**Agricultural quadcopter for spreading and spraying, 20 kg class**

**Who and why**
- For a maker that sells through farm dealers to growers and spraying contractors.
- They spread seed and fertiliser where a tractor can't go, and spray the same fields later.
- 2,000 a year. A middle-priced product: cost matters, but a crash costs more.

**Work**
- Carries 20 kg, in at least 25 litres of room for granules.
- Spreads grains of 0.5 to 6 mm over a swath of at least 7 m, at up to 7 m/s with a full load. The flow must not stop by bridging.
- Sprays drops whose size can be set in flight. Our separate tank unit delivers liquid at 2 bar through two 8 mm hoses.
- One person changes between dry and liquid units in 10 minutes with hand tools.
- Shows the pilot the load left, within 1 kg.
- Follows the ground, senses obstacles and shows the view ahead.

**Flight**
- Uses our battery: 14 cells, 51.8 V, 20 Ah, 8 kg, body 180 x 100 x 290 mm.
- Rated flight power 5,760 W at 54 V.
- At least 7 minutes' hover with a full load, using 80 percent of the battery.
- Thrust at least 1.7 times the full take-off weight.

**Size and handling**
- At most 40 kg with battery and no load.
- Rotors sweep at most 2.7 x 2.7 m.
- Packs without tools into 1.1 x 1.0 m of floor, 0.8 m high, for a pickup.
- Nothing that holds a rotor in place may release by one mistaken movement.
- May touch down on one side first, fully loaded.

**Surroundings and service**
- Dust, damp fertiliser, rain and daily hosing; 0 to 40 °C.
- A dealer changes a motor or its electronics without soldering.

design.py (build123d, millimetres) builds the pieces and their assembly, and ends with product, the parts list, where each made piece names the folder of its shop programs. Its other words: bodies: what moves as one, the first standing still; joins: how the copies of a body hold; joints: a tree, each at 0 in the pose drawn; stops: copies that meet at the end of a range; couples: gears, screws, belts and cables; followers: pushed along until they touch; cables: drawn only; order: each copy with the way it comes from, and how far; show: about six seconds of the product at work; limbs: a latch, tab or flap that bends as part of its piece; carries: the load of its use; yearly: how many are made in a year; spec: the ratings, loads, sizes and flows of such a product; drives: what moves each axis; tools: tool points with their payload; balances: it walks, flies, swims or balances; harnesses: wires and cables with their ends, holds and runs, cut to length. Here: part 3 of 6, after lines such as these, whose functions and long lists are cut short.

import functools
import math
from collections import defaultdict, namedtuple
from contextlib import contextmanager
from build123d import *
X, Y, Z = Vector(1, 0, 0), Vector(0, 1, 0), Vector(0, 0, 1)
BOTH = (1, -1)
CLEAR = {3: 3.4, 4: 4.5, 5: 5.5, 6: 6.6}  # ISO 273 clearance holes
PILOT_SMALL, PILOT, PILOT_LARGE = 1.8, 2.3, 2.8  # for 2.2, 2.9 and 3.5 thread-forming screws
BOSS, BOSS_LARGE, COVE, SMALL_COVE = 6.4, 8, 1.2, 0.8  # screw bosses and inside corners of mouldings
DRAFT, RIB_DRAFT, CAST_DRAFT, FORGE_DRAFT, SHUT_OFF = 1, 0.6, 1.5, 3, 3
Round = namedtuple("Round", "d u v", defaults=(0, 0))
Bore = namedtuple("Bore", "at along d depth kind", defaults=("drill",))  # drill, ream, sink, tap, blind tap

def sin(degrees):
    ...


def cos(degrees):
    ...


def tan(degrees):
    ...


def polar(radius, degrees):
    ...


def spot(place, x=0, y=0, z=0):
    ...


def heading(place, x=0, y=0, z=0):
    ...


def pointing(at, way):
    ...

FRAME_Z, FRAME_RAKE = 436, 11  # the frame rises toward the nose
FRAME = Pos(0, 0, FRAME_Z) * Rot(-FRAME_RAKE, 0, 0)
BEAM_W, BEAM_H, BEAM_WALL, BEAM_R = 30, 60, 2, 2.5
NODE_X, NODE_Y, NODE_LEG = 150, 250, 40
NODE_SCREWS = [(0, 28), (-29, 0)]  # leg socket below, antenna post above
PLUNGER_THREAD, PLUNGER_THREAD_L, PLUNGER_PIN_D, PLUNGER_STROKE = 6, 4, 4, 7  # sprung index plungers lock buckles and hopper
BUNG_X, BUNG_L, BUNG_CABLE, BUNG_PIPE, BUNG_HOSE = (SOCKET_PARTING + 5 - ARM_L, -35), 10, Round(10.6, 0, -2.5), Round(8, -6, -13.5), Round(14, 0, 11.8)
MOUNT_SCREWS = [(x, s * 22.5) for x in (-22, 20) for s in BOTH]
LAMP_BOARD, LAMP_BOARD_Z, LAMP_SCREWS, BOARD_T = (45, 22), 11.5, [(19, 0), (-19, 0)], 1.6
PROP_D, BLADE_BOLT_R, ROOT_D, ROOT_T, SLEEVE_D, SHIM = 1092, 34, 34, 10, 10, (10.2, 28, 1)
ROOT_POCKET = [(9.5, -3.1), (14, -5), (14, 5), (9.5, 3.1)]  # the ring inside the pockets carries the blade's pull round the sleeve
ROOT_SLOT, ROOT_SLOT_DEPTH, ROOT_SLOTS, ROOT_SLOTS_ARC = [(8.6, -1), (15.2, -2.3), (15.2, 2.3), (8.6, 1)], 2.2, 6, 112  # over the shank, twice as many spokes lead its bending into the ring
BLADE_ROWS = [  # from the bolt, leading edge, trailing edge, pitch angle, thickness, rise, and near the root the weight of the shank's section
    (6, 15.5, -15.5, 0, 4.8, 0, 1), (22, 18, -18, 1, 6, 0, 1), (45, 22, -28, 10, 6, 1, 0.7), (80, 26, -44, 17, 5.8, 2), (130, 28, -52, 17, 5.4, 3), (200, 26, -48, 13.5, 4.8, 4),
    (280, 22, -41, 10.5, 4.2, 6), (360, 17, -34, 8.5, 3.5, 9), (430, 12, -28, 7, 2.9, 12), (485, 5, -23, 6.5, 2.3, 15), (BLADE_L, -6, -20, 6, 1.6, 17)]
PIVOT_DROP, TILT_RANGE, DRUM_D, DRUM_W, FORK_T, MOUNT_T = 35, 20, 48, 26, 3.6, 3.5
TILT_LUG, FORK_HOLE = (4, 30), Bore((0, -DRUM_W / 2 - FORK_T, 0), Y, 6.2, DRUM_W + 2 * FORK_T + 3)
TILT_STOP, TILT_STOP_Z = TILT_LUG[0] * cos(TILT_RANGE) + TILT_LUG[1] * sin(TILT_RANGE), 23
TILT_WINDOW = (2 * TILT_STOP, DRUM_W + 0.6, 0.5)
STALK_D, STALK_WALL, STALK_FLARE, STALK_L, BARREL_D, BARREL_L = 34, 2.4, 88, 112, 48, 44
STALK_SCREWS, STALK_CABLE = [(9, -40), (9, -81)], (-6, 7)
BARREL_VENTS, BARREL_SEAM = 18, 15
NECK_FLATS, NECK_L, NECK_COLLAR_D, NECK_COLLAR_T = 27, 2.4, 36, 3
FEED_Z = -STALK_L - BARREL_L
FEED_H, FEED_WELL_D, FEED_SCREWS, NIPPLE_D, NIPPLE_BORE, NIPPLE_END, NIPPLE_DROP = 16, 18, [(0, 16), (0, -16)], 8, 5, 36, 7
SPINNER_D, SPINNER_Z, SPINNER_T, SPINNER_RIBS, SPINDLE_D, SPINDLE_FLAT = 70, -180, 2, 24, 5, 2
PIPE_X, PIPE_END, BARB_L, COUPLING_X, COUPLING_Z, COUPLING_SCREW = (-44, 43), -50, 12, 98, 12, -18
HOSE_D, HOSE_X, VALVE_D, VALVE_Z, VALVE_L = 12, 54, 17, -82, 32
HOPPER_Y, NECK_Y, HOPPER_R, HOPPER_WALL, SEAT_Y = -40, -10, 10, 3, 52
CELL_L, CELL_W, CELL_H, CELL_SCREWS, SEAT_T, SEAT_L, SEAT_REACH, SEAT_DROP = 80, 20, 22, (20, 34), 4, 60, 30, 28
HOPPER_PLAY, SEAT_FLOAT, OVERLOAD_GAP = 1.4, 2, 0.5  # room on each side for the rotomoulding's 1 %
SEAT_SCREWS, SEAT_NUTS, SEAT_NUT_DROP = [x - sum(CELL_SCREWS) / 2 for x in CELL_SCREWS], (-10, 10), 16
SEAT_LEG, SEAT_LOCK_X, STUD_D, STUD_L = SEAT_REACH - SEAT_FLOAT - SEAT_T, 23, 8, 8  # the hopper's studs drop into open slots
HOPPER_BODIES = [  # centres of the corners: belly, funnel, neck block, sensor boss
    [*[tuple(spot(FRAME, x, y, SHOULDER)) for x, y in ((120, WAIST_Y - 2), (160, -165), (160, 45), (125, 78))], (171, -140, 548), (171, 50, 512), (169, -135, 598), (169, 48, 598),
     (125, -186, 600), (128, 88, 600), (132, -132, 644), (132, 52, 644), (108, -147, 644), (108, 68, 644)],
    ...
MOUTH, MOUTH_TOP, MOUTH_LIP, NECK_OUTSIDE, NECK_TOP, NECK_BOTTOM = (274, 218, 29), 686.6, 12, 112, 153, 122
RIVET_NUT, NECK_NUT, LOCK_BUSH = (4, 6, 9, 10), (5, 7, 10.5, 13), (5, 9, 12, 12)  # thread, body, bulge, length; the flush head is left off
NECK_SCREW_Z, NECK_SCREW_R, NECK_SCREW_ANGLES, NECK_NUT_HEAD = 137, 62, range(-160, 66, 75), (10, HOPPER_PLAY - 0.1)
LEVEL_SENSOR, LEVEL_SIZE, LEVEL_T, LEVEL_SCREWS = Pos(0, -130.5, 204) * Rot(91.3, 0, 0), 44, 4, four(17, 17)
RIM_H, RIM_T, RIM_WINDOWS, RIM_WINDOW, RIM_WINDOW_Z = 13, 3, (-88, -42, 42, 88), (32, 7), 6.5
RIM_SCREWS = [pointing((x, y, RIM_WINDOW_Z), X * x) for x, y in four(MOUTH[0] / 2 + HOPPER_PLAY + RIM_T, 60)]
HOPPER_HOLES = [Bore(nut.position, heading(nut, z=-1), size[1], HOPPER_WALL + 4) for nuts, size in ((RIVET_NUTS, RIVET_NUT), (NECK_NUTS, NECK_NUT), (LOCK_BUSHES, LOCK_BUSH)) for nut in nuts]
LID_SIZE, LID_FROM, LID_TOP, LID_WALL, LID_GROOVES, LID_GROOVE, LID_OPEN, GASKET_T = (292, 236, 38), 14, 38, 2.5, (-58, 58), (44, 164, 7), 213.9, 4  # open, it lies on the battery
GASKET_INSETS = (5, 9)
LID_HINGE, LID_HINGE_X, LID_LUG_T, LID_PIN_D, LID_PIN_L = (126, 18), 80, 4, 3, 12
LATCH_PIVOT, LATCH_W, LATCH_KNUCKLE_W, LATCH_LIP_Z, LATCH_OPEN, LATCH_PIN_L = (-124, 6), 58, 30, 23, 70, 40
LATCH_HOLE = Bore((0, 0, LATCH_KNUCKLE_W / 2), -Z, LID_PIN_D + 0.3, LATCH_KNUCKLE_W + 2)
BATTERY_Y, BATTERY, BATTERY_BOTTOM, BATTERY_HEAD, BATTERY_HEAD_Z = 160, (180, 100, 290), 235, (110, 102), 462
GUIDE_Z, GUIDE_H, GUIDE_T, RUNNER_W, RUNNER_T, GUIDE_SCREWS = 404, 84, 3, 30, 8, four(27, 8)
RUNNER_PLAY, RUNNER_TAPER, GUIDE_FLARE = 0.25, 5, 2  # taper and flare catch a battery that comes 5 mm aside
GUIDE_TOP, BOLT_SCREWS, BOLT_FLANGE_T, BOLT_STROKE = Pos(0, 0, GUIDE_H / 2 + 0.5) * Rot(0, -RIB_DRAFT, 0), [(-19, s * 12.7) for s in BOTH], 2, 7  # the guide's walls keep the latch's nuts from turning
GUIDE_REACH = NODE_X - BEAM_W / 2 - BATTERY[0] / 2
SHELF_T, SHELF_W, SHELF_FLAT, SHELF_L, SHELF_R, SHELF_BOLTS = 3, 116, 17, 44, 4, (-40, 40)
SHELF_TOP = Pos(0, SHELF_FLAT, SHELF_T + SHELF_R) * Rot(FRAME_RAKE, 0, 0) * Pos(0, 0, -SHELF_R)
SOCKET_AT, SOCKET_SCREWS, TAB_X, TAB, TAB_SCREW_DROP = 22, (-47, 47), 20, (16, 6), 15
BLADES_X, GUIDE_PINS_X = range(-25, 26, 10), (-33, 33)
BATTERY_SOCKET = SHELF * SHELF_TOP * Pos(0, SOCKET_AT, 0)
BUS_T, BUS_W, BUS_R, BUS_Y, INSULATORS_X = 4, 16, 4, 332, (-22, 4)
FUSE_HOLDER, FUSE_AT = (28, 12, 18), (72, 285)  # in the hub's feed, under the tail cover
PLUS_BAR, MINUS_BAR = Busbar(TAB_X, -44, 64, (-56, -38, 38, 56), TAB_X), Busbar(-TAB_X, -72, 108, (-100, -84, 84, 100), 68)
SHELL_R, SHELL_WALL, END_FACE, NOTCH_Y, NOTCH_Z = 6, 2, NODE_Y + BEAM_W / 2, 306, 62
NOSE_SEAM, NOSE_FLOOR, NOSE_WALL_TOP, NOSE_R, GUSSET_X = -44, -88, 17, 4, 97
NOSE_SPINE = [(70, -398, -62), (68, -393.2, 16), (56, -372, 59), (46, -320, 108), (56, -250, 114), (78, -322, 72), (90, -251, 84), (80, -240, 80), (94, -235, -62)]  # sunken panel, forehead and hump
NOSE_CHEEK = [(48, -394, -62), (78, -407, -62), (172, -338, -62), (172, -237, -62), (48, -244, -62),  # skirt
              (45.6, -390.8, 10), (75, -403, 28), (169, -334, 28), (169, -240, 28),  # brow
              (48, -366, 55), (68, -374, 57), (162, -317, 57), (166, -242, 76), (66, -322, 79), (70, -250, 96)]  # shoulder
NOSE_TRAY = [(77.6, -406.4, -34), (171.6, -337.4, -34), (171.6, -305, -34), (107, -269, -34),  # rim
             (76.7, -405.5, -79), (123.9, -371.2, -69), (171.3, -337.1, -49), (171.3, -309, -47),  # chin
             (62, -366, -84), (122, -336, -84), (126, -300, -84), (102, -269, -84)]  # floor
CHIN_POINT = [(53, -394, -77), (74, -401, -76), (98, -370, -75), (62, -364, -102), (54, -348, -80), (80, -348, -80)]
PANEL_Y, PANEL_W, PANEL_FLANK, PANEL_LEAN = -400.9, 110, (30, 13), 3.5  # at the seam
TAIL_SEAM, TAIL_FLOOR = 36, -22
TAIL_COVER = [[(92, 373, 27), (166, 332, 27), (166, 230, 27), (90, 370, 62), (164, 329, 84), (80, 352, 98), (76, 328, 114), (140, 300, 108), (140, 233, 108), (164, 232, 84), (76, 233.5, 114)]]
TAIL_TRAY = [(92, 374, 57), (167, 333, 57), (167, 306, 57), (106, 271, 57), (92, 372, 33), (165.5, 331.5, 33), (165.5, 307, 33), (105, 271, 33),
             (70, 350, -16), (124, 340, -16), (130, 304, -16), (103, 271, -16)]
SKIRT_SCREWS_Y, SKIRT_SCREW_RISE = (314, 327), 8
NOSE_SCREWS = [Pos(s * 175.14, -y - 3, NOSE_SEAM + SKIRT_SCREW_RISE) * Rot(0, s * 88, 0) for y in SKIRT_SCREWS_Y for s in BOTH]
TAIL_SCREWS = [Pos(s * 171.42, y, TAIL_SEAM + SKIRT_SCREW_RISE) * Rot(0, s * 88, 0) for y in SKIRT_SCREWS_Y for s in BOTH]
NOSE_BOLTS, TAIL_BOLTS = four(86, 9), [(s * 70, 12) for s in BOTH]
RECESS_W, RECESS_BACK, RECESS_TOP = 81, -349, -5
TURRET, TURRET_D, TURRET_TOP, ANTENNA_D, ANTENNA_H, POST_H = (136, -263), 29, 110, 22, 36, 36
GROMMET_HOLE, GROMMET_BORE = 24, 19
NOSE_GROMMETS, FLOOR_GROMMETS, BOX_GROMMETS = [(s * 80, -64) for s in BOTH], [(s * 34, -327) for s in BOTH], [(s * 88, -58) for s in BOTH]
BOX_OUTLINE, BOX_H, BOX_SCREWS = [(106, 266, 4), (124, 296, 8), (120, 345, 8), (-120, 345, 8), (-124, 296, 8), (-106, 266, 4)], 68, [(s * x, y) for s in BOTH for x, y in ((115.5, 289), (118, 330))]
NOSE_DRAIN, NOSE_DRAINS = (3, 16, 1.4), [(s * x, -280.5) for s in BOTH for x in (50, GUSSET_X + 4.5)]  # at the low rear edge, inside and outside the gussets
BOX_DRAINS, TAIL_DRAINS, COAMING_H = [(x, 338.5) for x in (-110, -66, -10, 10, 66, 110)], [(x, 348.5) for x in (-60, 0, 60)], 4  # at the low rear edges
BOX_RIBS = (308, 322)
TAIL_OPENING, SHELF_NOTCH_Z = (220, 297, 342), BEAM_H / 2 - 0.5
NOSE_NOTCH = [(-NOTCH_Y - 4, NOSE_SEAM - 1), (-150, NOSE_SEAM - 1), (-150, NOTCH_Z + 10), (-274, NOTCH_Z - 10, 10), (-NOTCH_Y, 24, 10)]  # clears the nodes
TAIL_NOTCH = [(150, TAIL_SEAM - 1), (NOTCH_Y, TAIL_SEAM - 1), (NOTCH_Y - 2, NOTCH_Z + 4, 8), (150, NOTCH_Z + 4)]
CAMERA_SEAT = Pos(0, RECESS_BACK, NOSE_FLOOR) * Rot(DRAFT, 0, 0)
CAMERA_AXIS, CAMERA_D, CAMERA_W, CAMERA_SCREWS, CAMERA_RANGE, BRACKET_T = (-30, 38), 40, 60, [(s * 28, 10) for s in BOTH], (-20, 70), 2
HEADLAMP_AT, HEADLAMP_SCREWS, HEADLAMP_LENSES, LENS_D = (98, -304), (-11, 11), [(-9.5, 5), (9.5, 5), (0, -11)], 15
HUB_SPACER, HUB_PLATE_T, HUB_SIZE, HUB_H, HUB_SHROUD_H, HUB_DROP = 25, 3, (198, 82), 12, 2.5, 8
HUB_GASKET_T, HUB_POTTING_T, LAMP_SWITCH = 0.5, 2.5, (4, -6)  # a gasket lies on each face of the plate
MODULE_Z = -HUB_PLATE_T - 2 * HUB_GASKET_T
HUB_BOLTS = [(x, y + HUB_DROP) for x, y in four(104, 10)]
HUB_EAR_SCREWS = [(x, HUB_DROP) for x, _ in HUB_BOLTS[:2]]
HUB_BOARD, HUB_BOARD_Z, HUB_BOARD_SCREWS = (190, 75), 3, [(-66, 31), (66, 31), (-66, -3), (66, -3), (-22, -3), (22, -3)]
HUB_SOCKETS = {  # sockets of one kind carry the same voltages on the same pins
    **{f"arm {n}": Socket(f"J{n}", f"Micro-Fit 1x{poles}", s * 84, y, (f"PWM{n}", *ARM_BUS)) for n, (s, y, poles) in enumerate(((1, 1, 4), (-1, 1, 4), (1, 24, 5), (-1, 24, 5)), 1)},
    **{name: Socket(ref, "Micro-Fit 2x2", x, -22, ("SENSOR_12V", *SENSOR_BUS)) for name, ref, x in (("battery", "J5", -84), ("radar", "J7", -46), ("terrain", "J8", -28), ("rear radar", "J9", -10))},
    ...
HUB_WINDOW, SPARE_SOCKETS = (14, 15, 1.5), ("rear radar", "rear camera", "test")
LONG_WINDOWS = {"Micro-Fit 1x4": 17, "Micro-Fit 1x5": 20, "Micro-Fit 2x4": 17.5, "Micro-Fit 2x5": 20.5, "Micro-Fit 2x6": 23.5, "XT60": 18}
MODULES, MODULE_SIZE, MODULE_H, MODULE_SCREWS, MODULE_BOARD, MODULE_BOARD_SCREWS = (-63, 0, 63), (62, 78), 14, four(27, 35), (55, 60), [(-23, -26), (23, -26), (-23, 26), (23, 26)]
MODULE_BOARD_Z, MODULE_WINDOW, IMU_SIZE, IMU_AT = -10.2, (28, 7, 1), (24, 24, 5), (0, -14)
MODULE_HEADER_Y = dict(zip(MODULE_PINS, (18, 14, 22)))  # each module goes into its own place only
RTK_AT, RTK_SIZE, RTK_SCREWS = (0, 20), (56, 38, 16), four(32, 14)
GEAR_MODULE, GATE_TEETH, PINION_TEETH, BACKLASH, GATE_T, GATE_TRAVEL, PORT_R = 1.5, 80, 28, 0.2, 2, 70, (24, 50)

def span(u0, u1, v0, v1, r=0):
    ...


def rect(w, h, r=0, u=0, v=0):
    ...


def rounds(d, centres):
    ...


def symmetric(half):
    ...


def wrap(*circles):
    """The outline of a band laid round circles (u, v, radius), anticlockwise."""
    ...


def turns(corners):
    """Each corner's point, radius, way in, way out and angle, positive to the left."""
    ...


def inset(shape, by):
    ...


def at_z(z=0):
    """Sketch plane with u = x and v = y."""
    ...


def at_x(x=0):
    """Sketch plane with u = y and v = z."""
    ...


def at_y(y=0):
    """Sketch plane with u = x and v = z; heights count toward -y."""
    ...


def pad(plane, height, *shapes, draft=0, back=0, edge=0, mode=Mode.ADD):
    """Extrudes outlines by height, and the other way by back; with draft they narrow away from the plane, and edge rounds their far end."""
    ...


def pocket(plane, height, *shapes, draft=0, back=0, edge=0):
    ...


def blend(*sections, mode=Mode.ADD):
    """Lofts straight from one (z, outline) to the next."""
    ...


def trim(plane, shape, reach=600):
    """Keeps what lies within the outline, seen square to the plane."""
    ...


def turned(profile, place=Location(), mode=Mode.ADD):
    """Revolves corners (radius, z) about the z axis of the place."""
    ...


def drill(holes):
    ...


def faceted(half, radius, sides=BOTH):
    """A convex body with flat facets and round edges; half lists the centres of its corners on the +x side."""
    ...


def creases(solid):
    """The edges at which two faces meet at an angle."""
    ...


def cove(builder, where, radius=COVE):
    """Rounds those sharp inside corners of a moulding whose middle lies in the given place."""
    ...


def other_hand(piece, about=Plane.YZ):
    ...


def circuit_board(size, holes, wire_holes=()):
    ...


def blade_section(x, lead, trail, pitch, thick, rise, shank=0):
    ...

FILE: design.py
def blade_foil():
    return Solid.make_loft([blade_section(*row) for row in BLADE_ROWS])


def blade_root():
    with BuildPart() as part:
        pad(at_z(), ROOT_T / 2, Round(ROOT_D), back=ROOT_T / 2, draft=2)
        pocket(at_z(), ROOT_T, Round(SLEEVE_D + 0.1), back=ROOT_T)
        for s in BOTH:
            with PolarLocations(0, 5, 90, 180, endpoint=True):
                pocket(at_z(s * ROOT_T / 2), -s * 3, ROOT_POCKET, draft=3)
            with PolarLocations(0, ROOT_SLOTS, -ROOT_SLOTS_ARC / 2, ROOT_SLOTS_ARC, endpoint=True):
                pocket(at_z(s * ROOT_T / 2), -s * ROOT_SLOT_DEPTH, ROOT_SLOT, draft=3)
    return part.part


@functools.cache
def make_ccw_blade():
    with BuildPart() as part:
        add(blade_foil())
        add(blade_root())
    return part.part


def make_cw_blade():
    return other_hand(make_ccw_blade(), Plane.XZ)


# ---------------------------------------------------------------- atomizer

def make_atomizer_fork(blank=False):
    under, gap = PIVOT_DROP - MOUNT_T, DRUM_W / 2
    with BuildPart() as part:
        pad(at_x(), 29, symmetric([(gap + FORK_T, -DRUM_D), (gap + FORK_T, under, COVE), (26.6, under), (26.6, PIVOT_DROP + 1)]), back=31, draft=RIB_DRAFT)
        trim(at_y(), wrap((0, 0, DRUM_D / 2 - 0.1), (30, under - 1, 0), (30, PIVOT_DROP, 0), (-32, PIVOT_DROP, 0), (-32, under - 1, 0)))
        pocket(at_x(), 40, span(-gap, gap, -DRUM_D, under, COVE), back=40, draft=-RIB_DRAFT)
        pad(at_z(TILT_STOP_Z), PIVOT_DROP - TILT_STOP_Z - 1, rect(2 * TILT_STOP + 6, DRUM_W + 3))
        pocket(at_z(TILT_STOP_Z), PIVOT_DROP, rect(*TILT_WINDOW), draft=-RIB_DRAFT)
        pocket(at_z(under), MOUNT_T, *rounds(3.9, MOUNT_SCREWS))
        if not blank:
            drill([FORK_HOLE])
    return part.part


def make_stalk_shell():
    """Half of the stalk, on the +y side; two like halves close round the motor's neck."""
    r, w, flare = STALK_D / 2, STALK_WALL, BARREL_D / 2
    with BuildPart() as skin:
        turned([(0, -15), (11.5, -15), (12.5, -25), (r, -33, 6), (r, -STALK_FLARE, 6), (flare, -STALK_FLARE - 12, 4), (flare, -STALK_L), (0, -STALK_L)])
        pad(at_y(), -DRUM_W / 2, Round(DRUM_D), draft=DRAFT)
        pad(at_y(), -3, span(-TILT_LUG[0], TILT_LUG[0], 20, TILT_LUG[1]))
        split(bisect_by=Plane.XZ, keep=Keep.BOTTOM)
    with BuildPart() as part:
        add(skin.part)
        turned([(0, -14), (11.4 - w, -14), (12.5 - w, -25.5), (r - w, -33.5, 4), (r - w, -STALK_FLARE - 0.6, 8), (flare - w, -STALK_FLARE - 12.6, 2), (flare - w, NECK_L - STALK_L),
                (0, NECK_L - STALK_L)], mode=Mode.SUBTRACT)
        pocket(at_z(-STALK_L), NECK_L, hexagon(NECK_FLATS))
        pocket(Plane(Pos(0, 0, -STALK_L) * Rot(RIB_DRAFT, 0, 0)), -1, Round(BARREL_D + 2))
        pocket(Plane(Pos(0, flare, NECK_L - STALK_L) * Rot(RIB_DRAFT, 0, 0) * Pos(0, -flare, 0)), 1, Round(2 * (flare - w) - 0.4))
        pocket(at_y(), w - DRUM_W / 2, Round(DRUM_D - 2 * w), draft=DRAFT)
        pad(at_y(), 1 - DRUM_W / 2, Round(11), draft=-DRAFT)
        for x, z in STALK_SCREWS:
            pad(at_y(), -r, Round(BOSS, x, z), Round(9, -x, z), draft=-RIB_DRAFT)
            pad(at_y(), -r, rect(5, 1.6, 0, x + 4, z), rect(4, 1.6, 0, -x - 4, z), draft=-RIB_DRAFT)
            pocket(at_y(), -11, Round(PILOT + 0.1, x, z), Round(CLEAR[3], -x, z), draft=RIB_DRAFT)
            pocket(at_y(2.5), -BARREL_D, Round(6, -x, z), draft=-RIB_DRAFT)
        add(skin.part, mode=Mode.INTERSECT)
        pocket(at_y(), -DRUM_W, Round(6.2), draft=-RIB_DRAFT)
        pocket(at_x(14), 20, Round(STALK_CABLE[1], 0, STALK_CABLE[0]))
        pocket(at_x(-14), -20, Round(STALK_CABLE[1], 0, STALK_CABLE[0]))
    return part.part


def make_atomizer_motor():
    r, top = BARREL_D / 2, -STALK_L
    with BuildPart() as part:
        turned([(0, top + NECK_L + NECK_COLLAR_T), (NECK_COLLAR_D / 2, top + NECK_L + NECK_COLLAR_T), (NECK_COLLAR_D / 2, top + NECK_L), (10, top + NECK_L), (10, top),
                (r - 1, top), (r, top - 1), (r, FEED_Z + 1), (r - 1, FEED_Z), (SPINDLE_D / 2 + 0.05, FEED_Z), (SPINDLE_D / 2 + 0.05, FEED_Z + 20), (0, FEED_Z + 20)])
        pad(at_z(top), NECK_L, hexagon(NECK_FLATS))
        pocket(at_z(FEED_Z), 8, *rounds(3, FEED_SCREWS))
        turned(rect(1, 0.6, 0, r, top - BARREL_SEAM), mode=Mode.SUBTRACT)
        with PolarLocations(0, BARREL_VENTS):
            pocket(at_x(r), -1.5, rect(5, 1.6, 0, 0, top - 3))
    return part.part


def make_atomizer_spindle():
    with BuildPart() as part:
        pad(at_z(FEED_Z + 20), SPINNER_Z + 0.2 - FEED_Z - 20, Round(SPINDLE_D))
        pocket(at_z(SPINNER_Z), 6, span(SPINDLE_FLAT, 5, -5, 5))
        pad(at_z(SPINNER_Z + 0.2), -6.5, Round(4))
    return part.part


def make_feed_collar():
    """Leads the liquid from the hose to the well round the spindle, from which it drops on the disc."""
    nipple = Round(NIPPLE_D, 0, -NIPPLE_DROP)
    with BuildPart() as part:
        pad(at_z(-NIPPLE_DROP), NIPPLE_DROP, Round(BARREL_D), back=FEED_H - NIPPLE_DROP, draft=DRAFT)
        pocket(at_z(-FEED_H), FEED_H - 2.5, Round(BARREL_D - 5), draft=DRAFT)
        pad(at_z(-FEED_H), FEED_H, Round(FEED_WELL_D + 4), draft=-DRAFT)
        fillet(part.edges().filter_by_position(Axis.Z, -2.6, -2.4), COVE)
        pad(at_x(), BARREL_D / 2 - 1.5, wrap((0, -NIPPLE_DROP, NIPPLE_D / 2 + 0.2), (4.5, -1, 0), (-4.5, -1, 0)))
        pad(at_x(), NIPPLE_END, nipple)
        pocket(at_z(-FEED_H), FEED_H - 2.5, Round(FEED_WELL_D), draft=DRAFT, edge=COVE)
        pocket(at_x(NIPPLE_END), -NIPPLE_END, nipple._replace(d=NIPPLE_BORE + 0.3), draft=RIB_DRAFT)
        pocket(at_z(), -3, Round(SPINDLE_D + 1), *rounds(CLEAR[3], FEED_SCREWS))
    return part.part


def make_atomizer_disc():
    r = SPINNER_D / 2
    with BuildPart() as part:
        turned([(0, 0), (r - 9, 0), (r, 3.5), (r - 0.1, 6.5), (r - 1.5, 6.5), (r - 2, 4.8), (r - 9.4, SPINNER_T), (5.2, SPINNER_T), (5, 6), (0, 6)])
        with PolarLocations(0, SPINNER_RIBS):
            pad(at_z(SPINNER_T - 0.5), 2.5, span(13, r - 6, -0.5, 0.5), draft=2)
        pocket(at_z(), 6, d_hole(SPINDLE_D + 0.1, SPINDLE_FLAT + 0.05))
    return part.part


def d_hole(d, flat):
    """A round hole with one flat, on its +u side."""
    r = d / 2
    start = math.degrees(math.acos(flat / r))
    step = (360 - 2 * start) / 3
    return [polar(r, start), *[(*polar(r / cos(step / 2), start + step * (k + 0.5)), r) for k in range(3)], polar(r, -start)]


def make_wing_knob():
    with BuildPart() as part:
        pad(at_z(), 5, Round(32), draft=10)
        pad(at_z(5), 11, rect(8, 30, 3), Round(13), draft=5)
        pocket(at_z(), 14, Round(6))
    return part.part


def make_feed_elbow():
    z = FEED_Z - NIPPLE_DROP
    with BuildPart() as part:
        pad(at_x(NIPPLE_END - 9), HOSE_X - NIPPLE_END + 16, Round(14, 0, z))
        pad(at_z(z), 18, Round(13, HOSE_X))
        pad(at_z(z), 28, Round(NIPPLE_D, HOSE_X))
        pocket(at_x(NIPPLE_END), -9, Round(NIPPLE_D, 0, z))
        pocket(at_x(NIPPLE_END), HOSE_X - NIPPLE_END + 3, Round(NIPPLE_BORE + 0.5, 0, z))
        pocket(at_z(z), 28, Round(NIPPLE_BORE, HOSE_X))
    return part.part


def make_feed_pipe():
    (start, corner), (d, y, z), bore = PIPE_X, BUNG_PIPE, NIPPLE_BORE / 2
    with BuildPart() as part:
        with BuildLine() as path:
            FilletPolyline((start, y, z), (corner, y, z), (corner, y, PIPE_END), radius=d)
        with BuildSketch(at_x(start)), Locations((y, z)):
            Circle(d / 2)
            Circle(NIPPLE_BORE / 2, mode=Mode.SUBTRACT)
        sweep(path=path.wire())
        teeth = [(bore + rise, BARB_L * k / 3) for k in (1, 2) for rise in (0, 0.5)]
        turned([(bore - 0.7, 0), (d / 2, 0), (bore, 1), *teeth, (bore - 0.1, BARB_L), (bore - 0.7, BARB_L)], pointing((start, y, z), -X))
    return part.part


def make_hose_coupling(side):
    """The liquid tank's hose plugs in here. x stands off the beam, y is up, and the barb points along z."""
    with BuildPart() as part:
        pad(at_x(), 3, span(COUPLING_SCREW - 6, 8, -8, 8, 3))
        pad(at_x(), 18, rect(16, 16, 3))
        pad(at_y(), -24, Round(15, 10))
        pad(at_z(), 16 * side, Round(NIPPLE_BORE + 1, 10))
        pocket(at_y(-3), -30, Round(NIPPLE_D, 10))
        pocket(at_z(), 16 * side, Round(NIPPLE_BORE - 1, 10))
        pocket(at_x(), 3, Round(CLEAR[4], COUPLING_SCREW))
    return part.part


def make_feed_hose():
    return ring(NIPPLE_D - 1, HOSE_D, VALVE_Z - FEED_Z + NIPPLE_DROP - 18)


def make_check_valve():
    r, barb, bore = VALVE_D / 2, NIPPLE_D / 2, NIPPLE_BORE / 2
    with BuildPart() as part:
        turned([(bore, -10), (barb, -10), (barb, 0), (r - 2, 0), (r, 8), (r, VALVE_L - 8), (r - 2, VALVE_L), (barb, VALVE_L), (barb, VALVE_L + 8), (bore, VALVE_L + 8)])
    return part.part


# ---------------------------------------------------------------- hopper

@functools.cache
def hopper_body(wall=0):
    """The outside of the hopper, or with wall the room inside it."""
    with BuildPart() as part:
        add([faceted(corners, HOPPER_R - wall) for corners in HOPPER_BODIES])
        pad(at_z(MOUTH_TOP - wall), -50, inset(rect(*MOUTH, 0, HOPPER_Y), wall))
        pad(at_z(NECK_BOTTOM + wall), 50, Round(NECK_OUTSIDE - 2 * wall, 0, NECK_Y))
        fillet(part.edges().group_by(Axis.Z)[-1], 4 - wall)
        if wall:
            fillet([edge for edge in creases(part.part) if edge.center().Z > NECK_TOP], wall - 0.3)
    return part.part


def hopper_openings():
    return inset(rect(*MOUTH, 0, HOPPER_Y), MOUTH_LIP), Round(2 * PORT_R[1] + 2, 0, NECK_Y)


def make_hopper():
    mouth, outlet = hopper_openings()
    with BuildPart() as part:
        add(hopper_body())
        add(hopper_body(HOPPER_WALL), mode=Mode.SUBTRACT)
        pocket(at_z(MOUTH_TOP), -2 * HOPPER_WALL, mouth)
        pocket(at_z(NECK_BOTTOM), 2 * HOPPER_WALL, outlet)
        drill(HOPPER_HOLES)
    return part.part


def lug_relief():
    """Room under the hinge lugs for the edge of the open lid."""
    y, z = LID_HINGE
    return [(y - 6, 0), (y + 16, 0), (y + 14, z - 1), (y + 6, z - 1)]

def make_lid_rim(blank=False):
    inner, (y, z), t = inset(rect(*MOUTH), -HOPPER_PLAY), LID_HINGE, LID_LUG_T
    wall = MOUTH[1] / 2 + HOPPER_PLAY + 1
    with BuildPart() as part:
        pad(at_z(), RIM_H, inset(inner, -RIM_T), draft=DRAFT)
        pocket(at_z(), RIM_H, inner, draft=RIB_DRAFT)
        for s in BOTH:
            for x in (LID_HINGE_X - t, LID_HINGE_X + t):
                pad(at_z(), z + 7, span(s * x - t / 2, s * x + t / 2, wall, y + 5.7), draft=RIB_DRAFT)
            pad(at_z(), RIM_H - 1, span(s * (LATCH_KNUCKLE_W / 2 + 0.2), s * LATCH_PIN_L / 2, LATCH_PIVOT[0] - 5, -wall, 0.5), draft=RIB_DRAFT)
        pocket(at_x(), 100, [(y + 8, z - 1), (y + 5.3, z - 1), (y + 5.1, z + 5.5, 5), (y - 5.5, z + 5.5, 5), (y - 6, RIM_H), (wall - 1, RIM_H), (wall - 1, z + 8), (y + 8, z + 8)],
               lug_relief(), back=100)
        pocket(at_y(), wall + RIM_T, *[rect(*RIM_WINDOW, 1.7, x, RIM_WINDOW_Z) for x in RIM_WINDOWS])
        if not blank:
            drill(rim_holes())
    return part.part


def rim_holes():
    return [*[Bore((s * (LID_HINGE_X + LID_PIN_L / 2), *LID_HINGE), X * -s, LID_PIN_D, LID_PIN_L + 2) for s in BOTH],
            *[Bore((s * LATCH_PIN_L / 2, *LATCH_PIVOT), X * -s, LID_PIN_D, 7) for s in BOTH], *skirt_holes(RIM_SCREWS, CLEAR[4] + 1, 0, RIM_T + 2.5)]


def make_lid(blank=False):
    rim, (width, length, depth), (y, z) = rect(*LID_SIZE), LID_GROOVE, LID_HINGE
    with BuildPart() as part:
        pad(at_z(LID_FROM), LID_TOP - LID_FROM, rim, draft=DRAFT)
        fillet(part.edges().group_by(Axis.Z)[-1], 4)
        pocket(at_z(LID_FROM), LID_TOP - LID_FROM - LID_WALL, inset(rim, LID_WALL), draft=DRAFT)
        pad(at_z(LID_TOP - LID_WALL), -depth, *[rect(width + 3, length + 3, 13.5, x) for x in LID_GROOVES], draft=20)
        pocket(at_z(LID_TOP), -depth, *[rect(width, length, 12, x) for x in LID_GROOVES], draft=20)
        fillet([edge for edge in creases(part.part) if edge.center().Z > LID_FROM + 1], COVE)
        pad(at_z(LID_FROM), 2 * (z - LID_FROM) + 1, *[span(s * LID_HINGE_X - LID_LUG_T / 2, s * LID_HINGE_X + LID_LUG_T / 2, LID_SIZE[1] / 2 - 1.5, y + 4.5, 0.5) for s in BOTH], draft=RIB_DRAFT)
        pad(at_z(LID_FROM), LATCH_LIP_Z - LID_FROM, span(-LATCH_W / 2, LATCH_W / 2, LATCH_PIVOT[0], 1.5 - LID_SIZE[1] / 2, 0.5), draft=DRAFT)
        pocket(at_z(LID_FROM), LATCH_LIP_Z - LID_FROM - LID_WALL, span(2 - LATCH_W / 2, LATCH_W / 2 - 2, LATCH_PIVOT[0] + 2, -LID_SIZE[1] / 2, 0.5), draft=DRAFT)
        if not blank:
            drill(lid_holes())
    return part.part


def lid_holes():
    return [Bore((s * (LID_HINGE_X + LID_LUG_T / 2), *LID_HINGE), X * -s, LID_PIN_D + 0.2, LID_LUG_T + 2) for s in BOTH]


def make_lid_latch(blank=False):
    """Origin on its pin, x toward the lid, y up. The heel meets the rim when it is open."""
    lip, wall = LATCH_LIP_Z - LATCH_PIVOT[1], -LATCH_PIVOT[0] - MOUTH[1] / 2 - HOPPER_PLAY - RIM_T
    with BuildPart() as part:
        pad(at_z(), LATCH_W / 2, [(-4.4, 8.5), (-1.2, 8.5), (-1.2, lip, 0.5), (1.8, lip), (5.6, lip + 1.1), (5.6, lip + 3.4, 1), (-9, lip + 3.4, 1), (-9, lip + 0.5, 1), (-4.4, lip, 1)], back=LATCH_W / 2, draft=RIB_DRAFT)
        pad(at_z(), LATCH_KNUCKLE_W / 2, Round(8), [(-4.2, 9), (-3.6, 0), (-2.6, -wall / sin(LATCH_OPEN)), (0, -wall / sin(LATCH_OPEN)), (0, 0), (-1.4, 9)], back=LATCH_KNUCKLE_W / 2, draft=DRAFT)
        if blank:
            pocket(at_z(), LATCH_KNUCKLE_W / 2, Round(LID_PIN_D - 0.5), back=LATCH_KNUCKLE_W / 2, draft=-RIB_DRAFT)
        else:
            drill([LATCH_HOLE])
    return part.part


def gasket_outlines():
    """Soft sponge, squeezed 1.1: about 70 N on the latch."""
    return [inset(rect(*MOUTH), by) for by in GASKET_INSETS]


def make_lid_gasket():
    outer, inner = gasket_outlines()
    with BuildPart() as part:
        pad(at_z(), GASKET_T, outer)
        pocket(at_z(), GASKET_T, inner)
    return part.part


def strip(points, t, r):
    """Section of bent sheet: points run along one face, the metal lies to their left, r is the inner radius."""
    near, far, last = [], [], len(points) - 1
    for k, (point, _, a, b, angle) in enumerate(turns(points)):
        a, b, angle = (b, b, 0) if k == 0 else (a, a, 0) if k == last else (a, b, angle)
        other = point + Z.cross(a + b).normalized() * (t / cos(angle / 2))
        near.append((point.X, point.Y, angle and r + t * (angle > 0)))
        far.append((other.X, other.Y, angle and r + t * (angle < 0)))
    return near + far[::-1]


def seat_slot(x):
    """Open to the top, with a flared mouth."""
    r, bottom = STUD_D / 2, SEAT_T - SEAT_NUT_DROP - STUD_D / 2
    return [(x + u, *rest) for u, *rest in symmetric([(r + 0.4, bottom, r), (r + 0.4, bottom + 7), (r + 3, bottom + 11), (r + 3, SEAT_T)])]


def make_hopper_seat():
    with BuildPart() as part:
        pad(at_x(), SEAT_L / 2, strip([(-CELL_W / 2, 0), (SEAT_LEG, 0), (SEAT_LEG, SEAT_T - SEAT_DROP)], SEAT_T, SHELF_R), back=SEAT_L / 2)
        pocket(at_y(SEAT_LEG - SHELF_R - 1), -SEAT_REACH, *map(seat_slot, SEAT_NUTS))
        drill(seat_holes())
    return part.part


def seat_holes():
    return [*[Bore((x, 0, SEAT_T), -Z, 4.4, SEAT_T + 2, "sink") for x in SEAT_SCREWS],
            *[Bore((s * SEAT_LOCK_X, SEAT_LEG + SEAT_T, SEAT_T - SEAT_NUT_DROP), -Y, PLUNGER_THREAD, SEAT_T + 2, "tap") for s in BOTH]]


def make_load_cell():
    """Bending bar: the -x end stands on the beam, the +x end carries the seat and has a foot that meets the beam under overload."""
    with BuildPart() as part:
        pad(at_y(), CELL_W / 2, [(-CELL_L / 2, 0), (-13, 0), (-13, 2), (13, 2), (13, 14), (22, 14), (22, OVERLOAD_GAP), (32, OVERLOAD_GAP), (32, 14), (CELL_L / 2, 14), (CELL_L / 2, CELL_H), (13, CELL_H), (13, CELL_H - 2), (-CELL_L / 2, CELL_H - 2)], back=CELL_W / 2)
        pocket(at_y(), CELL_W, *rounds(10, [(-8, CELL_H / 2), (1, CELL_H / 2)]), span(9, 14, 0, 14), back=CELL_W)
        pocket(at_z(), 14, *[Round(5, -x) for x in CELL_SCREWS])
        pocket(at_z(CELL_H), -10, *[Round(4, x) for x in CELL_SCREWS])
    return part.part


def make_hopper_stud():
    r = STUD_D / 2
    with BuildPart() as part:
        turned([(0, -8), (2, -8), (2, 0), (7, 0), (7, 0.8), (r, 0.8), (r, STUD_L - 0.8), (r - 0.8, STUD_L), (0, STUD_L)])
        pocket(at_z(STUD_L), -3, hexagon(3))
    return part.part


def make_rivet_nut(wall=HOPPER_WALL + 0.4, size=RIVET_NUT):
    thread, body, bulge, length = size
    with BuildPart() as part:
        turned([(thread / 2, 0), (body / 2, 0), (body / 2, -wall), (bulge / 2, -wall - 0.5), (body / 2, -wall - 1.6), (body / 2, -length), (thread / 2, -length)])
    return part.part


def make_lock_bush():
    with BuildPart() as part:
        add(make_rivet_nut(HOPPER_WALL + 0.6, LOCK_BUSH))
        pad(at_z(-LOCK_BUSH[-1]), -1, Round(LOCK_BUSH[1]))
    return part.part


def make_neck_rivet_nut():
    """The spreader's collar is screwed down on its flat head."""
    with BuildPart() as part:
        add(make_rivet_nut(HOPPER_WALL + 0.6, NECK_NUT))
        add(ring(NECK_NUT[0], *NECK_NUT_HEAD))
    return part.part


def make_beam_rivet_nut():
    return make_rivet_nut(BEAM_WALL)


def make_level_sensor():
    with BuildPart() as part:
        pad(at_z(), LEVEL_T, rect(LEVEL_SIZE, LEVEL_SIZE, 4))
        pad(at_z(LEVEL_T), 5, rect(28, 28, 4), draft=10)
        pocket(at_z(), LEVEL_T, *rounds(CLEAR[4], LEVEL_SCREWS))
    return part.part


# ---------------------------------------------------------------- battery bay

def make_battery():
    """Origin between the guides. The head at the rear comes down on the socket's blades."""
    (width, depth, height), bottom, head = BATTERY, BATTERY_BOTTOM - GUIDE_Z, BATTERY_HEAD_Z - GUIDE_Z
    top, blades = bottom + height, BATTERY_SOCKET.position.Y - BATTERY_Y
    with BuildPart() as part:
        pad(at_z(bottom), height, rect(width, depth, 8))
        pad(at_z(head), top - head - 4, span(-BATTERY_HEAD[0] / 2, BATTERY_HEAD[0] / 2, 0, depth / 2 + BATTERY_HEAD[1], 8))
        pocket(at_z(bottom), 110, *[rect(6, 46, 0, s * width / 2) for s in BOTH])
        pocket(at_z(bottom), 200, *[rect(14, 5, 0, x, s * depth / 2) for x in range(-60, 61, 24) for s in BOTH])
        pocket(at_z(bottom), 6, rect(width, 46))
        runners, tip = rect(width + 2 * RUNNER_T, RUNNER_W), GUIDE_T - GUIDE_H / 2
        blend((tip, inset(runners, RUNNER_TAPER)), (tip + 3 * RUNNER_TAPER, runners), (GUIDE_H / 2 + BOLT_FLANGE_T - RUNNER_PLAY, runners))
        pad(at_y(), 9, symmetric([(62, top), (54, top + 32, 10)]), back=9)
        pocket(at_y(), 9, symmetric([(50, top), (45, top + 22, 5)]), back=9)
        pad(at_z(top), 1.5, Round(14, 70, 28))
        pocket(at_z(head), 16, *[rect(3, 21, 0, x, blades) for x in BLADES_X])
        pocket(at_z(head), 26, *[Round(6.2, x, blades) for x in GUIDE_PINS_X])
    return part.part


def make_battery_guide():
    """Origin on the beam's inner face; the battery's runner slides down to the floor of the channel."""
    t, half, back, box = GUIDE_T, RUNNER_W / 2 + RUNNER_PLAY, RUNNER_T - GUIDE_REACH + RUNNER_PLAY, rect(RUNNER_W + 9, GUIDE_H + 1, 2)
    with BuildPart() as part:
        pad(at_x(), 0.4 - GUIDE_REACH, box, draft=RIB_DRAFT)
        pad(at_x(), -t, rect(68, 40, 4), draft=DRAFT)
        cove(part, lambda p: p.X > -2 * t)
        pocket(at_x(back), -RUNNER_T - 2, symmetric([(half, t - GUIDE_H / 2), (half, GUIDE_H / 2 - 7), (half + GUIDE_FLARE, GUIDE_H / 2 + 1)]), draft=-RIB_DRAFT)
        pocket(at_x(), back + t, rect(RUNNER_W + 9 - 2 * t, GUIDE_H + 1 - 2 * t), draft=RIB_DRAFT, edge=SMALL_COVE)
        pocket(at_z(GUIDE_H / 2 + 1), -t - 2, *rounds(CLEAR[4], BOLT_SCREWS))
        pocket(at_x(), -t, *rounds(CLEAR[4], GUIDE_SCREWS))
    return part.part


def shelf_cutouts(y=SOCKET_AT):
    return [*[Round(CLEAR[4], x, y) for x in SOCKET_SCREWS], rect(2 * TAB_X + TAB[0] + 12, TAB[1] + 12, 3, 0, y)]


def make_socket_shelf():
    end, corner = spot(SHELF_TOP, 0, SHELF_L, -SHELF_T), SHELF_FLAT + (SHELF_R + SHELF_T) * tan(FRAME_RAKE / 2)
    with BuildPart() as part:
        pad(at_x(), SHELF_W / 2, strip([(1 - BEAM_W / 2, 0), (corner, 0), (end.Y, end.Z)], SHELF_T, SHELF_R), back=SHELF_W / 2)
        pocket(at_z(), SHELF_T, *[Round(CLEAR[5], x) for x in SHELF_BOLTS])
        pocket(Plane(SHELF_TOP), -SHELF_T, *shelf_cutouts())
    return part.part


def make_latch_housing():
    """Origin on top of the guide, at the beam. The spring inside is left out"""
    with BuildPart() as part:
        pad(at_z(), BOLT_FLANGE_T, span(-32, -6, -17, 17, 3))
        pad(at_z(), 12, span(-34, -4, -7.5, 7.5, 1.5))
        pocket(at_x(-7), -30, span(-5.1, 5.1, BOLT_FLANGE_T, 10.1))
        pocket(at_z(10), 2, span(-27, BOLT_STROKE - 22, -3.1, 3.1))
        pocket(at_z(), BOLT_FLANGE_T, *rounds(CLEAR[4], BOLT_SCREWS))
    return part.part


def make_latch_bolt():
    """The runner's tapered end pushes it back, and it snaps out over the runner's top."""
    face = RUNNER_T - GUIDE_REACH
    with BuildPart() as part:
        pad(at_y(), 5, [(face - 6, BOLT_FLANGE_T), (-19, BOLT_FLANGE_T), (-19, 10), (face, 10), (face - 6, BOLT_FLANGE_T + 0.8)], back=5)
        pad(at_z(10), 3, span(-27, -22, -3, 3))
        pad(at_z(12.2), 14, span(-27, -22, -9, 9, 2))
    return part.part


def make_battery_socket():
    """Its contact block floats in the flange, and the tapered pins lead it into the battery before the blades meet."""
    top = BATTERY_HEAD_Z - BATTERY_SOCKET.position.Z - 0.5
    with BuildPart() as part:
        pad(at_z(), 5, rect(108, 30, 6))
        pad(at_z(), top, rect(78, 32, 4))
        pad(at_z(top), 15, *[rect(3, 20, 0, x) for x in BLADES_X])
        for x in GUIDE_PINS_X:
            turned([(0, 0), (3, 0), (3, 18), (1.2, 24), (0, 24)], Pos(x, 0, top))
        pad(at_z(), -SHELF_T - 2, rect(2 * TAB_X + TAB[0] + 11, TAB[1] + 11, 3))
        pad(at_z(), -TAB_SCREW_DROP - 8, *[rect(*TAB, 0, s * TAB_X) for s in BOTH])
        pocket(at_y(), TAB[1], *[Round(5, s * TAB_X, -TAB_SCREW_DROP) for s in BOTH], back=TAB[1])
        pocket(at_z(), 5, *[Round(CLEAR[4], x) for x in SOCKET_SCREWS])
    return part.part


def busbar_tab():
    """Where a busbar lies on the socket's tab, in the frame's axes."""
    return FRAME.inverse() * BATTERY_SOCKET * Pos(0, TAB[1] / 2, -TAB_SCREW_DROP)


def busbar_section(bar):
    top = spot(busbar_tab(), z=BUS_W / 2)
    return [(top.Y, top.Z), (top.Y + (top.Z - bar.z) * tan(FRAME_RAKE), bar.z), (BUS_Y, bar.z)]


def busbar_holes(bar):
    return [*[Bore((x, BUS_Y, bar.z + BUS_T), -Z, 4, BUS_T + 2, "tap") for x in (*bar.studs, bar.hub)],
            *[Bore((x, BUS_Y, bar.z + BUS_T), -Z, CLEAR[4], BUS_T + 2) for x in INSULATORS_X]]


def busbar(bar):
    with BuildPart() as part:
        pad(at_x(bar.x), BUS_W / 2, strip(busbar_section(bar), BUS_T, BUS_R), back=BUS_W / 2)
        pad(at_z(bar.z), BUS_T, rect(2 * bar.half, BUS_W, 3, 0, BUS_Y))
        pocket(Plane(busbar_tab() * Plane.XZ.location), -BUS_T, Round(CLEAR[5], bar.x))
        drill(busbar_holes(bar))
    return part.part


def make_plus_busbar():
    return busbar(PLUS_BAR)


def make_minus_busbar():
    return busbar(MINUS_BAR)


def make_insulator():
    return flat_piece(PLUS_BAR.z - MINUS_BAR.z - BUS_T, hexagon(12), Round(4))


def make_fuse_holder():
    length, width, height = FUSE_HOLDER
    with BuildPart() as part:
        pad(at_z(), height - 7, rect(length, width, 2))
        pad(at_z(height - 7), 7, rect(length - 6, width - 1, 2), draft=5)
    return part.part


def make_power_box():
    with BuildPart() as skin:
        pad(at_z(TAIL_FLOOR), -BOX_H, BOX_OUTLINE, draft=DRAFT)
        fillet(skin.edges().group_by(Axis.Z)[0], 2)
    with BuildPart() as part:
        add(skin.part)
        pocket(at_z(TAIL_FLOOR), SHELL_WALL - BOX_H, [(x, y, r + 1) for x, y, r in inset(BOX_OUTLINE, SHELL_WALL)], draft=DRAFT, edge=COVE)
        pad(at_z(TAIL_FLOOR), SHELL_WALL - BOX_H, *rounds(4.8, BOX_SCREWS), draft=-0.5)
        add(skin.part, mode=Mode.INTERSECT)
        pocket(at_z(TAIL_FLOOR), -10, *rounds(PILOT_SMALL, BOX_SCREWS))
        pad(at_z(MINUS_BAR.z), TAIL_FLOOR - BOX_H + 1 - MINUS_BAR.z, *[rect(1.6, BUS_W, 0, x, BUS_Y) for x in (-92, -40, 40, 92)], draft=-RIB_DRAFT)  # rests for the busbar
        (x0, y0, _), (x1, y1, _) = BOX_OUTLINE[1:3]
        pad(at_z(TAIL_FLOOR), 14 - BOX_H, *[rect(3.6, 2.6, 0, s * (x0 + (x1 - x0) * (y - y0) / (y1 - y0)), y) for y in BOX_RIBS for s in BOTH], draft=RIB_DRAFT)
        pocket(at_y(END_FACE - 2), -8, *rounds(GROMMET_HOLE, BOX_GROMMETS))
        pocket(at_z(TAIL_FLOOR - BOX_H), SHELL_WALL, *rounds(5, BOX_DRAINS), draft=DRAFT)
    return part.part


# ---------------------------------------------------------------- nose and tail

def skirt_holes(seats, d, start, depth):
    return [Bore(spot(seat, z=-start), heading(seat, z=-1), d, depth) for seat in seats]


def cover_holes(seats):
    return skirt_holes(seats, CLEAR[3], 0, SHELL_WALL + 2)


def tray_holes(seats):
    return skirt_holes(seats, PILOT, SHELL_WALL, 9)


def nose_body(wall=0):
    """Two cheeks stand proud of the spine's front panel; the turrets cover the antennas."""
    with BuildPart() as part:
        add(faceted(NOSE_SPINE, NOSE_R - wall))
        for s in BOTH:
            r, top = TURRET_D / 2 - wall, TURRET_TOP - wall
            add(faceted(NOSE_CHEEK, NOSE_R - wall, [s]))
            turned([(0, 60), (r + 3, 60), (r, top, 6 - wall), (0, top)], Pos(s * TURRET[0], TURRET[1], 0))
        split(bisect_by=at_z(NOSE_SEAM - wall))
    return part.part


def niche_width(z):
    return RECESS_W + 2 * (RECESS_TOP - z) * tan(SHUT_OFF)


def niche_gap():
    return at_z(NOSE_SEAM), RECESS_TOP + SHELL_WALL + 0.3 - NOSE_SEAM, rect(niche_width(NOSE_SEAM) + 2 * SHELL_WALL + 0.6, 30, 0, 0, PANEL_Y)


def make_nose_cover(blank=False):
    with BuildPart() as part:
        add(nose_body())
        add(nose_body(SHELL_WALL), mode=Mode.SUBTRACT)
        pocket(at_x(), 200, NOSE_NOTCH, back=200)
        pocket(*niche_gap(), draft=SHUT_OFF)
        if not blank:
            drill(cover_holes(NOSE_SCREWS))
    return part.part


def tray(body, way, seam, floor, wall_top, screws):
    """A shell up to the seam, with posts for the cover's screws and a flat wall against the beam."""
    add(body(0))
    add(body(SHELL_WALL), mode=Mode.SUBTRACT)
    split(bisect_by=at_z(seam), keep=Keep.BOTTOM)
    posts = [spot(seat, z=-SHELL_WALL - 3.3) for seat in screws]
    with BuildPart() as inside:
        pad(at_z(seam + SKIRT_SCREW_RISE + 4), -36, *[rect(6.2, 5, 1, p.X, p.Y) for p in posts], draft=-RIB_DRAFT)
        pad(at_z(seam), floor - seam, span(-102, 102, way * (END_FACE + 1.2), way * (END_FACE + wall_thickness(seam, wall_top))), draft=-RIB_DRAFT)
        add(body(SHELL_WALL / 2), mode=Mode.INTERSECT)
    return inside.part


def chin_body(wall=0):
    """The cover's sunken panel runs on down the chin, between two points that guard the camera."""
    (run, depth), half = PANEL_FLANK, PANEL_W / 2

    def panel(z):
        y = PANEL_Y + (NOSE_SEAM - z) * tan(CAST_DRAFT)
        return z, inset(symmetric([(half, y, 4), (half + run, y - depth), (half + run, y - 2 * depth)]), -wall)

    with BuildPart() as part:
        add(faceted(NOSE_TRAY, NOSE_R - wall))
        blend(panel(NOSE_FLOOR), panel(0), mode=Mode.SUBTRACT)
        fillet([edge for edge in creases(part.part) if edge.center().Z < NOSE_FLOOR + 11], SHELL_WALL + 1 - wall)
        add([faceted(CHIN_POINT, NOSE_R - wall, [s]) for s in BOTH])
    return part.part


def tail_tray_body(wall=0):
    return faceted(TAIL_TRAY, SHELL_R - wall)


def wall_thickness(z, wall_top):
    return SHELL_WALL + 0.1 + (wall_top - z) * tan(RIB_DRAFT)


def recess(wall):
    """The camera's niche, or with wall the tower round it."""
    front = PANEL_Y + 0.1
    with BuildPart() as part:
        blend(*[(z, inset(span(-niche_width(z) / 2, niche_width(z) / 2, -430, RECESS_BACK - (z - NOSE_FLOOR) * tan(DRAFT), 2), -wall)) for z in (NOSE_FLOOR - 1, 2)])
        trim(at_x(), [(-440, -100), (-330, -100), (-330, RECESS_TOP - 22 + wall), (-395, RECESS_TOP + wall), (-440, RECESS_TOP + wall)])
        if wall:
            trim(at_x(), [(-366, NOSE_FLOOR + 1), (-330, NOSE_FLOOR + 1), (-330, 0), (front - NOSE_SEAM * tan(PANEL_LEAN), 0), (front, NOSE_SEAM), (front + 1.6, NOSE_FLOOR + 5)])
    return part.part


def make_nose_tray(blank=False):
    foot, top = wall_thickness(NOSE_SEAM, NOSE_WALL_TOP), wall_thickness(NOSE_WALL_TOP, NOSE_WALL_TOP)
    heel, floor = -END_FACE - wall_thickness(NOSE_FLOOR, NOSE_WALL_TOP), NOSE_FLOOR + SHELL_WALL
    with BuildPart() as gussets:  # carry the overhung nose to the bolts
        pad(at_z(NOSE_WALL_TOP), NOSE_FLOOR + 1 - NOSE_WALL_TOP, *[rect(1.2, 200, 0, s * GUSSET_X, -END_FACE) for s in BOTH], draft=-0.5)
        trim(at_x(), [(-END_FACE - 1, NOSE_WALL_TOP - 1), (-END_FACE - 5, NOSE_WALL_TOP - 1), (-288, -53), (-342, NOSE_FLOOR + 3), (-342.2, NOSE_FLOOR + 1),
                      (-END_FACE - 1, NOSE_FLOOR + 1, SHELL_R - 1)])
    with BuildPart() as part:
        add(tray(chin_body, -1, NOSE_SEAM, NOSE_FLOOR, NOSE_WALL_TOP, NOSE_SCREWS))
        blend((NOSE_SEAM, span(-101, 101, -END_FACE - foot, -END_FACE)), (NOSE_WALL_TOP, span(-98.6, 98.6, -END_FACE - top, -END_FACE)))
        pad(at_x(), GUSSET_X, [(heel + 1, floor - 0.5), (heel - 4, floor - 0.5), (heel - 4, floor), (heel, floor, SHELL_WALL), (heel, floor + 3), (heel + 1, floor + 6)], back=GUSSET_X)  # cove at the foot of the bolted wall
        add(gussets.part)
        add(recess(SHELL_WALL))
        add(recess(0), mode=Mode.SUBTRACT)
        cove(part, lambda p: p.Z > NOSE_SEAM + 1 and abs(p.X) < PANEL_W / 2, SMALL_COVE)
        pocket(at_y(-END_FACE), 5, *rounds(GROMMET_HOLE, NOSE_GROMMETS), *rounds(CLEAR[4], NOSE_BOLTS))
        pocket(at_z(NOSE_FLOOR), SHELL_WALL, *rounds(GROMMET_HOLE, FLOOR_GROMMETS), *[Round(CLEAR[3], s * HEADLAMP_AT[0] + x, HEADLAMP_AT[1]) for s in BOTH for x in HEADLAMP_SCREWS])
        pocket(at_z(NOSE_FLOOR), SHELL_WALL, *[rect(*NOSE_DRAIN, *at) for at in NOSE_DRAINS])
        if not blank:
            drill(tray_holes(NOSE_SCREWS) + camera_holes())
    return part.part


def camera_holes():
    return [Bore(spot(CAMERA_SEAT, x, 0, z), heading(CAMERA_SEAT, y=1), CLEAR[3], SHELL_WALL + 2) for x, z in CAMERA_SCREWS]


def tail_body(wall=0):
    with BuildPart() as part:
        add([faceted(corners, SHELL_R - wall) for corners in TAIL_COVER])
        split(bisect_by=at_z(TAIL_SEAM - wall))
    return part.part


def make_tail_cover(blank=False):
    with BuildPart() as part:
        add(tail_body())
        add(tail_body(SHELL_WALL), mode=Mode.SUBTRACT)
        pocket(at_x(), 200, TAIL_NOTCH, back=200)
        pocket(at_z(TAIL_SEAM), 100, span(-BATTERY_HEAD[0] / 2 - 1, BATTERY_HEAD[0] / 2 + 1, 200, 300, 8), draft=-2)
        if not blank:
            drill(cover_holes(TAIL_SCREWS))
    return part.part


def make_tail_tray(blank=False):
    width, front, rear = TAIL_OPENING
    opening = span(-width / 2, width / 2, front, rear, 4)
    with BuildPart() as part:
        add(tray(tail_tray_body, 1, TAIL_SEAM, TAIL_FLOOR, TAIL_SEAM, TAIL_SCREWS))
        pocket(at_y(END_FACE), -5, *rounds(CLEAR[4], TAIL_BOLTS))
        pad(at_z(TAIL_FLOOR + SHELL_WALL), COAMING_H, inset(opening, -1.6), draft=DRAFT)  # leads water round the power box
        pocket(at_z(TAIL_FLOOR), SHELL_WALL + COAMING_H, opening, draft=-RIB_DRAFT)
        pocket(at_z(TAIL_FLOOR), SHELL_WALL, *rounds(2.6, BOX_SCREWS), *[rect(16, 3, 1.4, *at) for at in TAIL_DRAINS])
        pocket(at_z(SHELF_NOTCH_Z), 10, rect(SHELF_W + 2, 12, 0, 0, END_FACE), draft=-3)
        if not blank:
            drill(tray_holes(TAIL_SCREWS))
    return part.part


def make_grommet(wall=SHELL_WALL, bore_d=GROMMET_BORE, hole_d=GROMMET_HOLE, lip=2.5):
    bore, hole = bore_d / 2, hole_d / 2
    with BuildPart() as part:
        turned([(bore, -1), (bore + 1, -2), (hole + lip - 1, -2), (hole + lip, 0), (hole, 0), (hole, wall), (hole + 1, wall), (hole - 0.5, wall + 2), (bore + 1, wall + 2), (bore, wall + 1)])
    return part.part


def make_wall_grommet():
    return make_grommet(3)


def post_reach():
    return Vector(TURRET) - Vector(NODE_X + NODE_SCREWS[1][0], -NODE_Y)


def make_antenna_post():
    reach = post_reach().length
    with BuildPart() as part:
        pad(at_z(), 4, wrap((0, 0, 7), (reach, 0, 8.5)), draft=DRAFT)
        pad(at_z(), POST_H, Round(15, reach), draft=DRAFT)
        pocket(at_z(), POST_H - 3, Round(10, reach), draft=DRAFT)
        pocket(at_z(), POST_H, Round(CLEAR[6]), Round(CLEAR[4], reach))
    return part.part


def make_antenna():
    with BuildPart() as part:
        turned([(2, 0), (ANTENNA_D / 2, 0), (ANTENNA_D / 2 - 1, ANTENNA_H, 4), (0, ANTENNA_H), (0, 9), (2, 9)])
    return part.part


def hub_window(socket):
    width, length, r = HUB_WINDOW
    return rect(width, LONG_WINDOWS.get(socket.kind, length), r, socket.x, socket.y)


def make_blanking_cap():
    window = rect(*HUB_WINDOW)
    with BuildPart() as part:
        pad(at_z(), 2, inset(window, -1.3))
        pad(at_z(), -HUB_SHROUD_H, inset(window, -0.1))
        pocket(at_z(0.6), -HUB_SHROUD_H - 0.6, inset(window, 0.8))
    return part.part


def make_hub_potting():
    """Poured until it fills the housing and closes round the sockets; only its top layer is drawn"""
    with BuildPart() as part:
        pad(at_z(), HUB_POTTING_T, inset(rect(*HUB_SIZE, 5), SHELL_WALL + 0.15))
        pocket(at_z(), HUB_POTTING_T, *map(hub_window, HUB_SOCKETS.values()), rect(14, 6, 0, *RTK_AT), *rounds(BOSS - 0.4, HUB_BOARD_SCREWS))
        pocket(at_z(), 2.2, rect(11, 11, 0, *LAMP_SWITCH))
    return part.part


def make_hub_standoff():
    with BuildPart() as part:
        pad(at_z(), HUB_SPACER, hexagon(7))
        pad(at_z(), -8, Round(4))
        pocket(at_z(HUB_SPACER), -10, Round(4))
    return part.part


def hub_ears():
    x = HUB_BOLTS[0][0]
    return [span(s * (x - 8), s * (x + 6), HUB_DROP - 17, HUB_DROP + 17, 4) for s in BOTH]


def make_hub_housing():
    rim, roof, windows = rect(*HUB_SIZE, 5), HUB_H - SHELL_WALL, [*map(hub_window, HUB_SOCKETS.values())]
    with BuildPart() as part:
        pad(at_z(), HUB_H, rim, draft=DRAFT)
        pad(at_z(), 3, *hub_ears(), draft=DRAFT)
        pad(at_z(HUB_H), HUB_SHROUD_H, *[inset(w, -1.4) for w in windows], draft=DRAFT)
        pad(at_z(HUB_H), 6, *[Round(BOSS, RTK_AT[0] + x, RTK_AT[1] + y) for x, y in RTK_SCREWS], draft=DRAFT)
        pocket(at_z(), roof, rect(HUB_SIZE[0] - 2 * SHELL_WALL, HUB_SIZE[1] - 2 * SHELL_WALL, 3), draft=DRAFT)
        pad(at_z(HUB_BOARD_Z + BOARD_T), roof - HUB_BOARD_Z - BOARD_T, *rounds(BOSS - 0.6, HUB_BOARD_SCREWS), draft=-DRAFT)
        pocket(at_z(roof), HUB_H, *windows, rect(20, 9, 1.5, *RTK_AT), draft=-RIB_DRAFT)
        pocket(at_z(), HUB_H, *rounds(PILOT, HUB_BOARD_SCREWS), *rounds(CLEAR[4], HUB_BOLTS), *rounds(CLEAR[3], HUB_EAR_SCREWS))
        pocket(at_z(roof), HUB_H, *[Round(PILOT, RTK_AT[0] + x, RTK_AT[1] + y) for x, y in RTK_SCREWS])
    return part.part


def hub_plate_outlines():
    (w, h), ear = HUB_SIZE, HUB_BOLTS[0][0] + 6
    return [symmetric([(w / 2, -h / 2, 5), (w / 2, HUB_DROP - 17, 1), (ear, HUB_DROP - 17, 4), (ear, HUB_DROP + 17, 4), (w / 2, HUB_DROP + 17, 1), (w / 2, h / 2, 5)]),
            *rounds(CLEAR[4], HUB_BOLTS), *[rect(*MODULE_WINDOW, *at) for at in zip(MODULES, MODULE_HEADER_Y.values())]]


def hub_plate_holes():
    return [Bore((*at, HUB_PLATE_T), -Z, 3, HUB_PLATE_T + 2, "tap") for at in [(at + x, y) for at in MODULES for x, y in MODULE_SCREWS] + HUB_EAR_SCREWS]


def hub_gasket_outlines():
    return hub_plate_outlines() + [Round(CLEAR[3], *hole.at[:2]) for hole in hub_plate_holes()]


def make_hub_gasket():
    return flat_piece(HUB_GASKET_T, *hub_gasket_outlines())


def make_hub_plate():
    outline, *cutouts = hub_plate_outlines()
    with BuildPart() as part:
        pad(at_z(), HUB_PLATE_T, outline)
        pocket(at_z(), HUB_PLATE_T, *cutouts)
        drill(hub_plate_holes())
    return part.part


def make_hub_board():
    return circuit_board(HUB_BOARD, HUB_BOARD_SCREWS)


def module_case_holes():
    return [Bore((x, y, MODULE_BOARD_Z - MODULE_Z), -Z, 3, MODULE_H, "tap") for x, y in MODULE_BOARD_SCREWS]
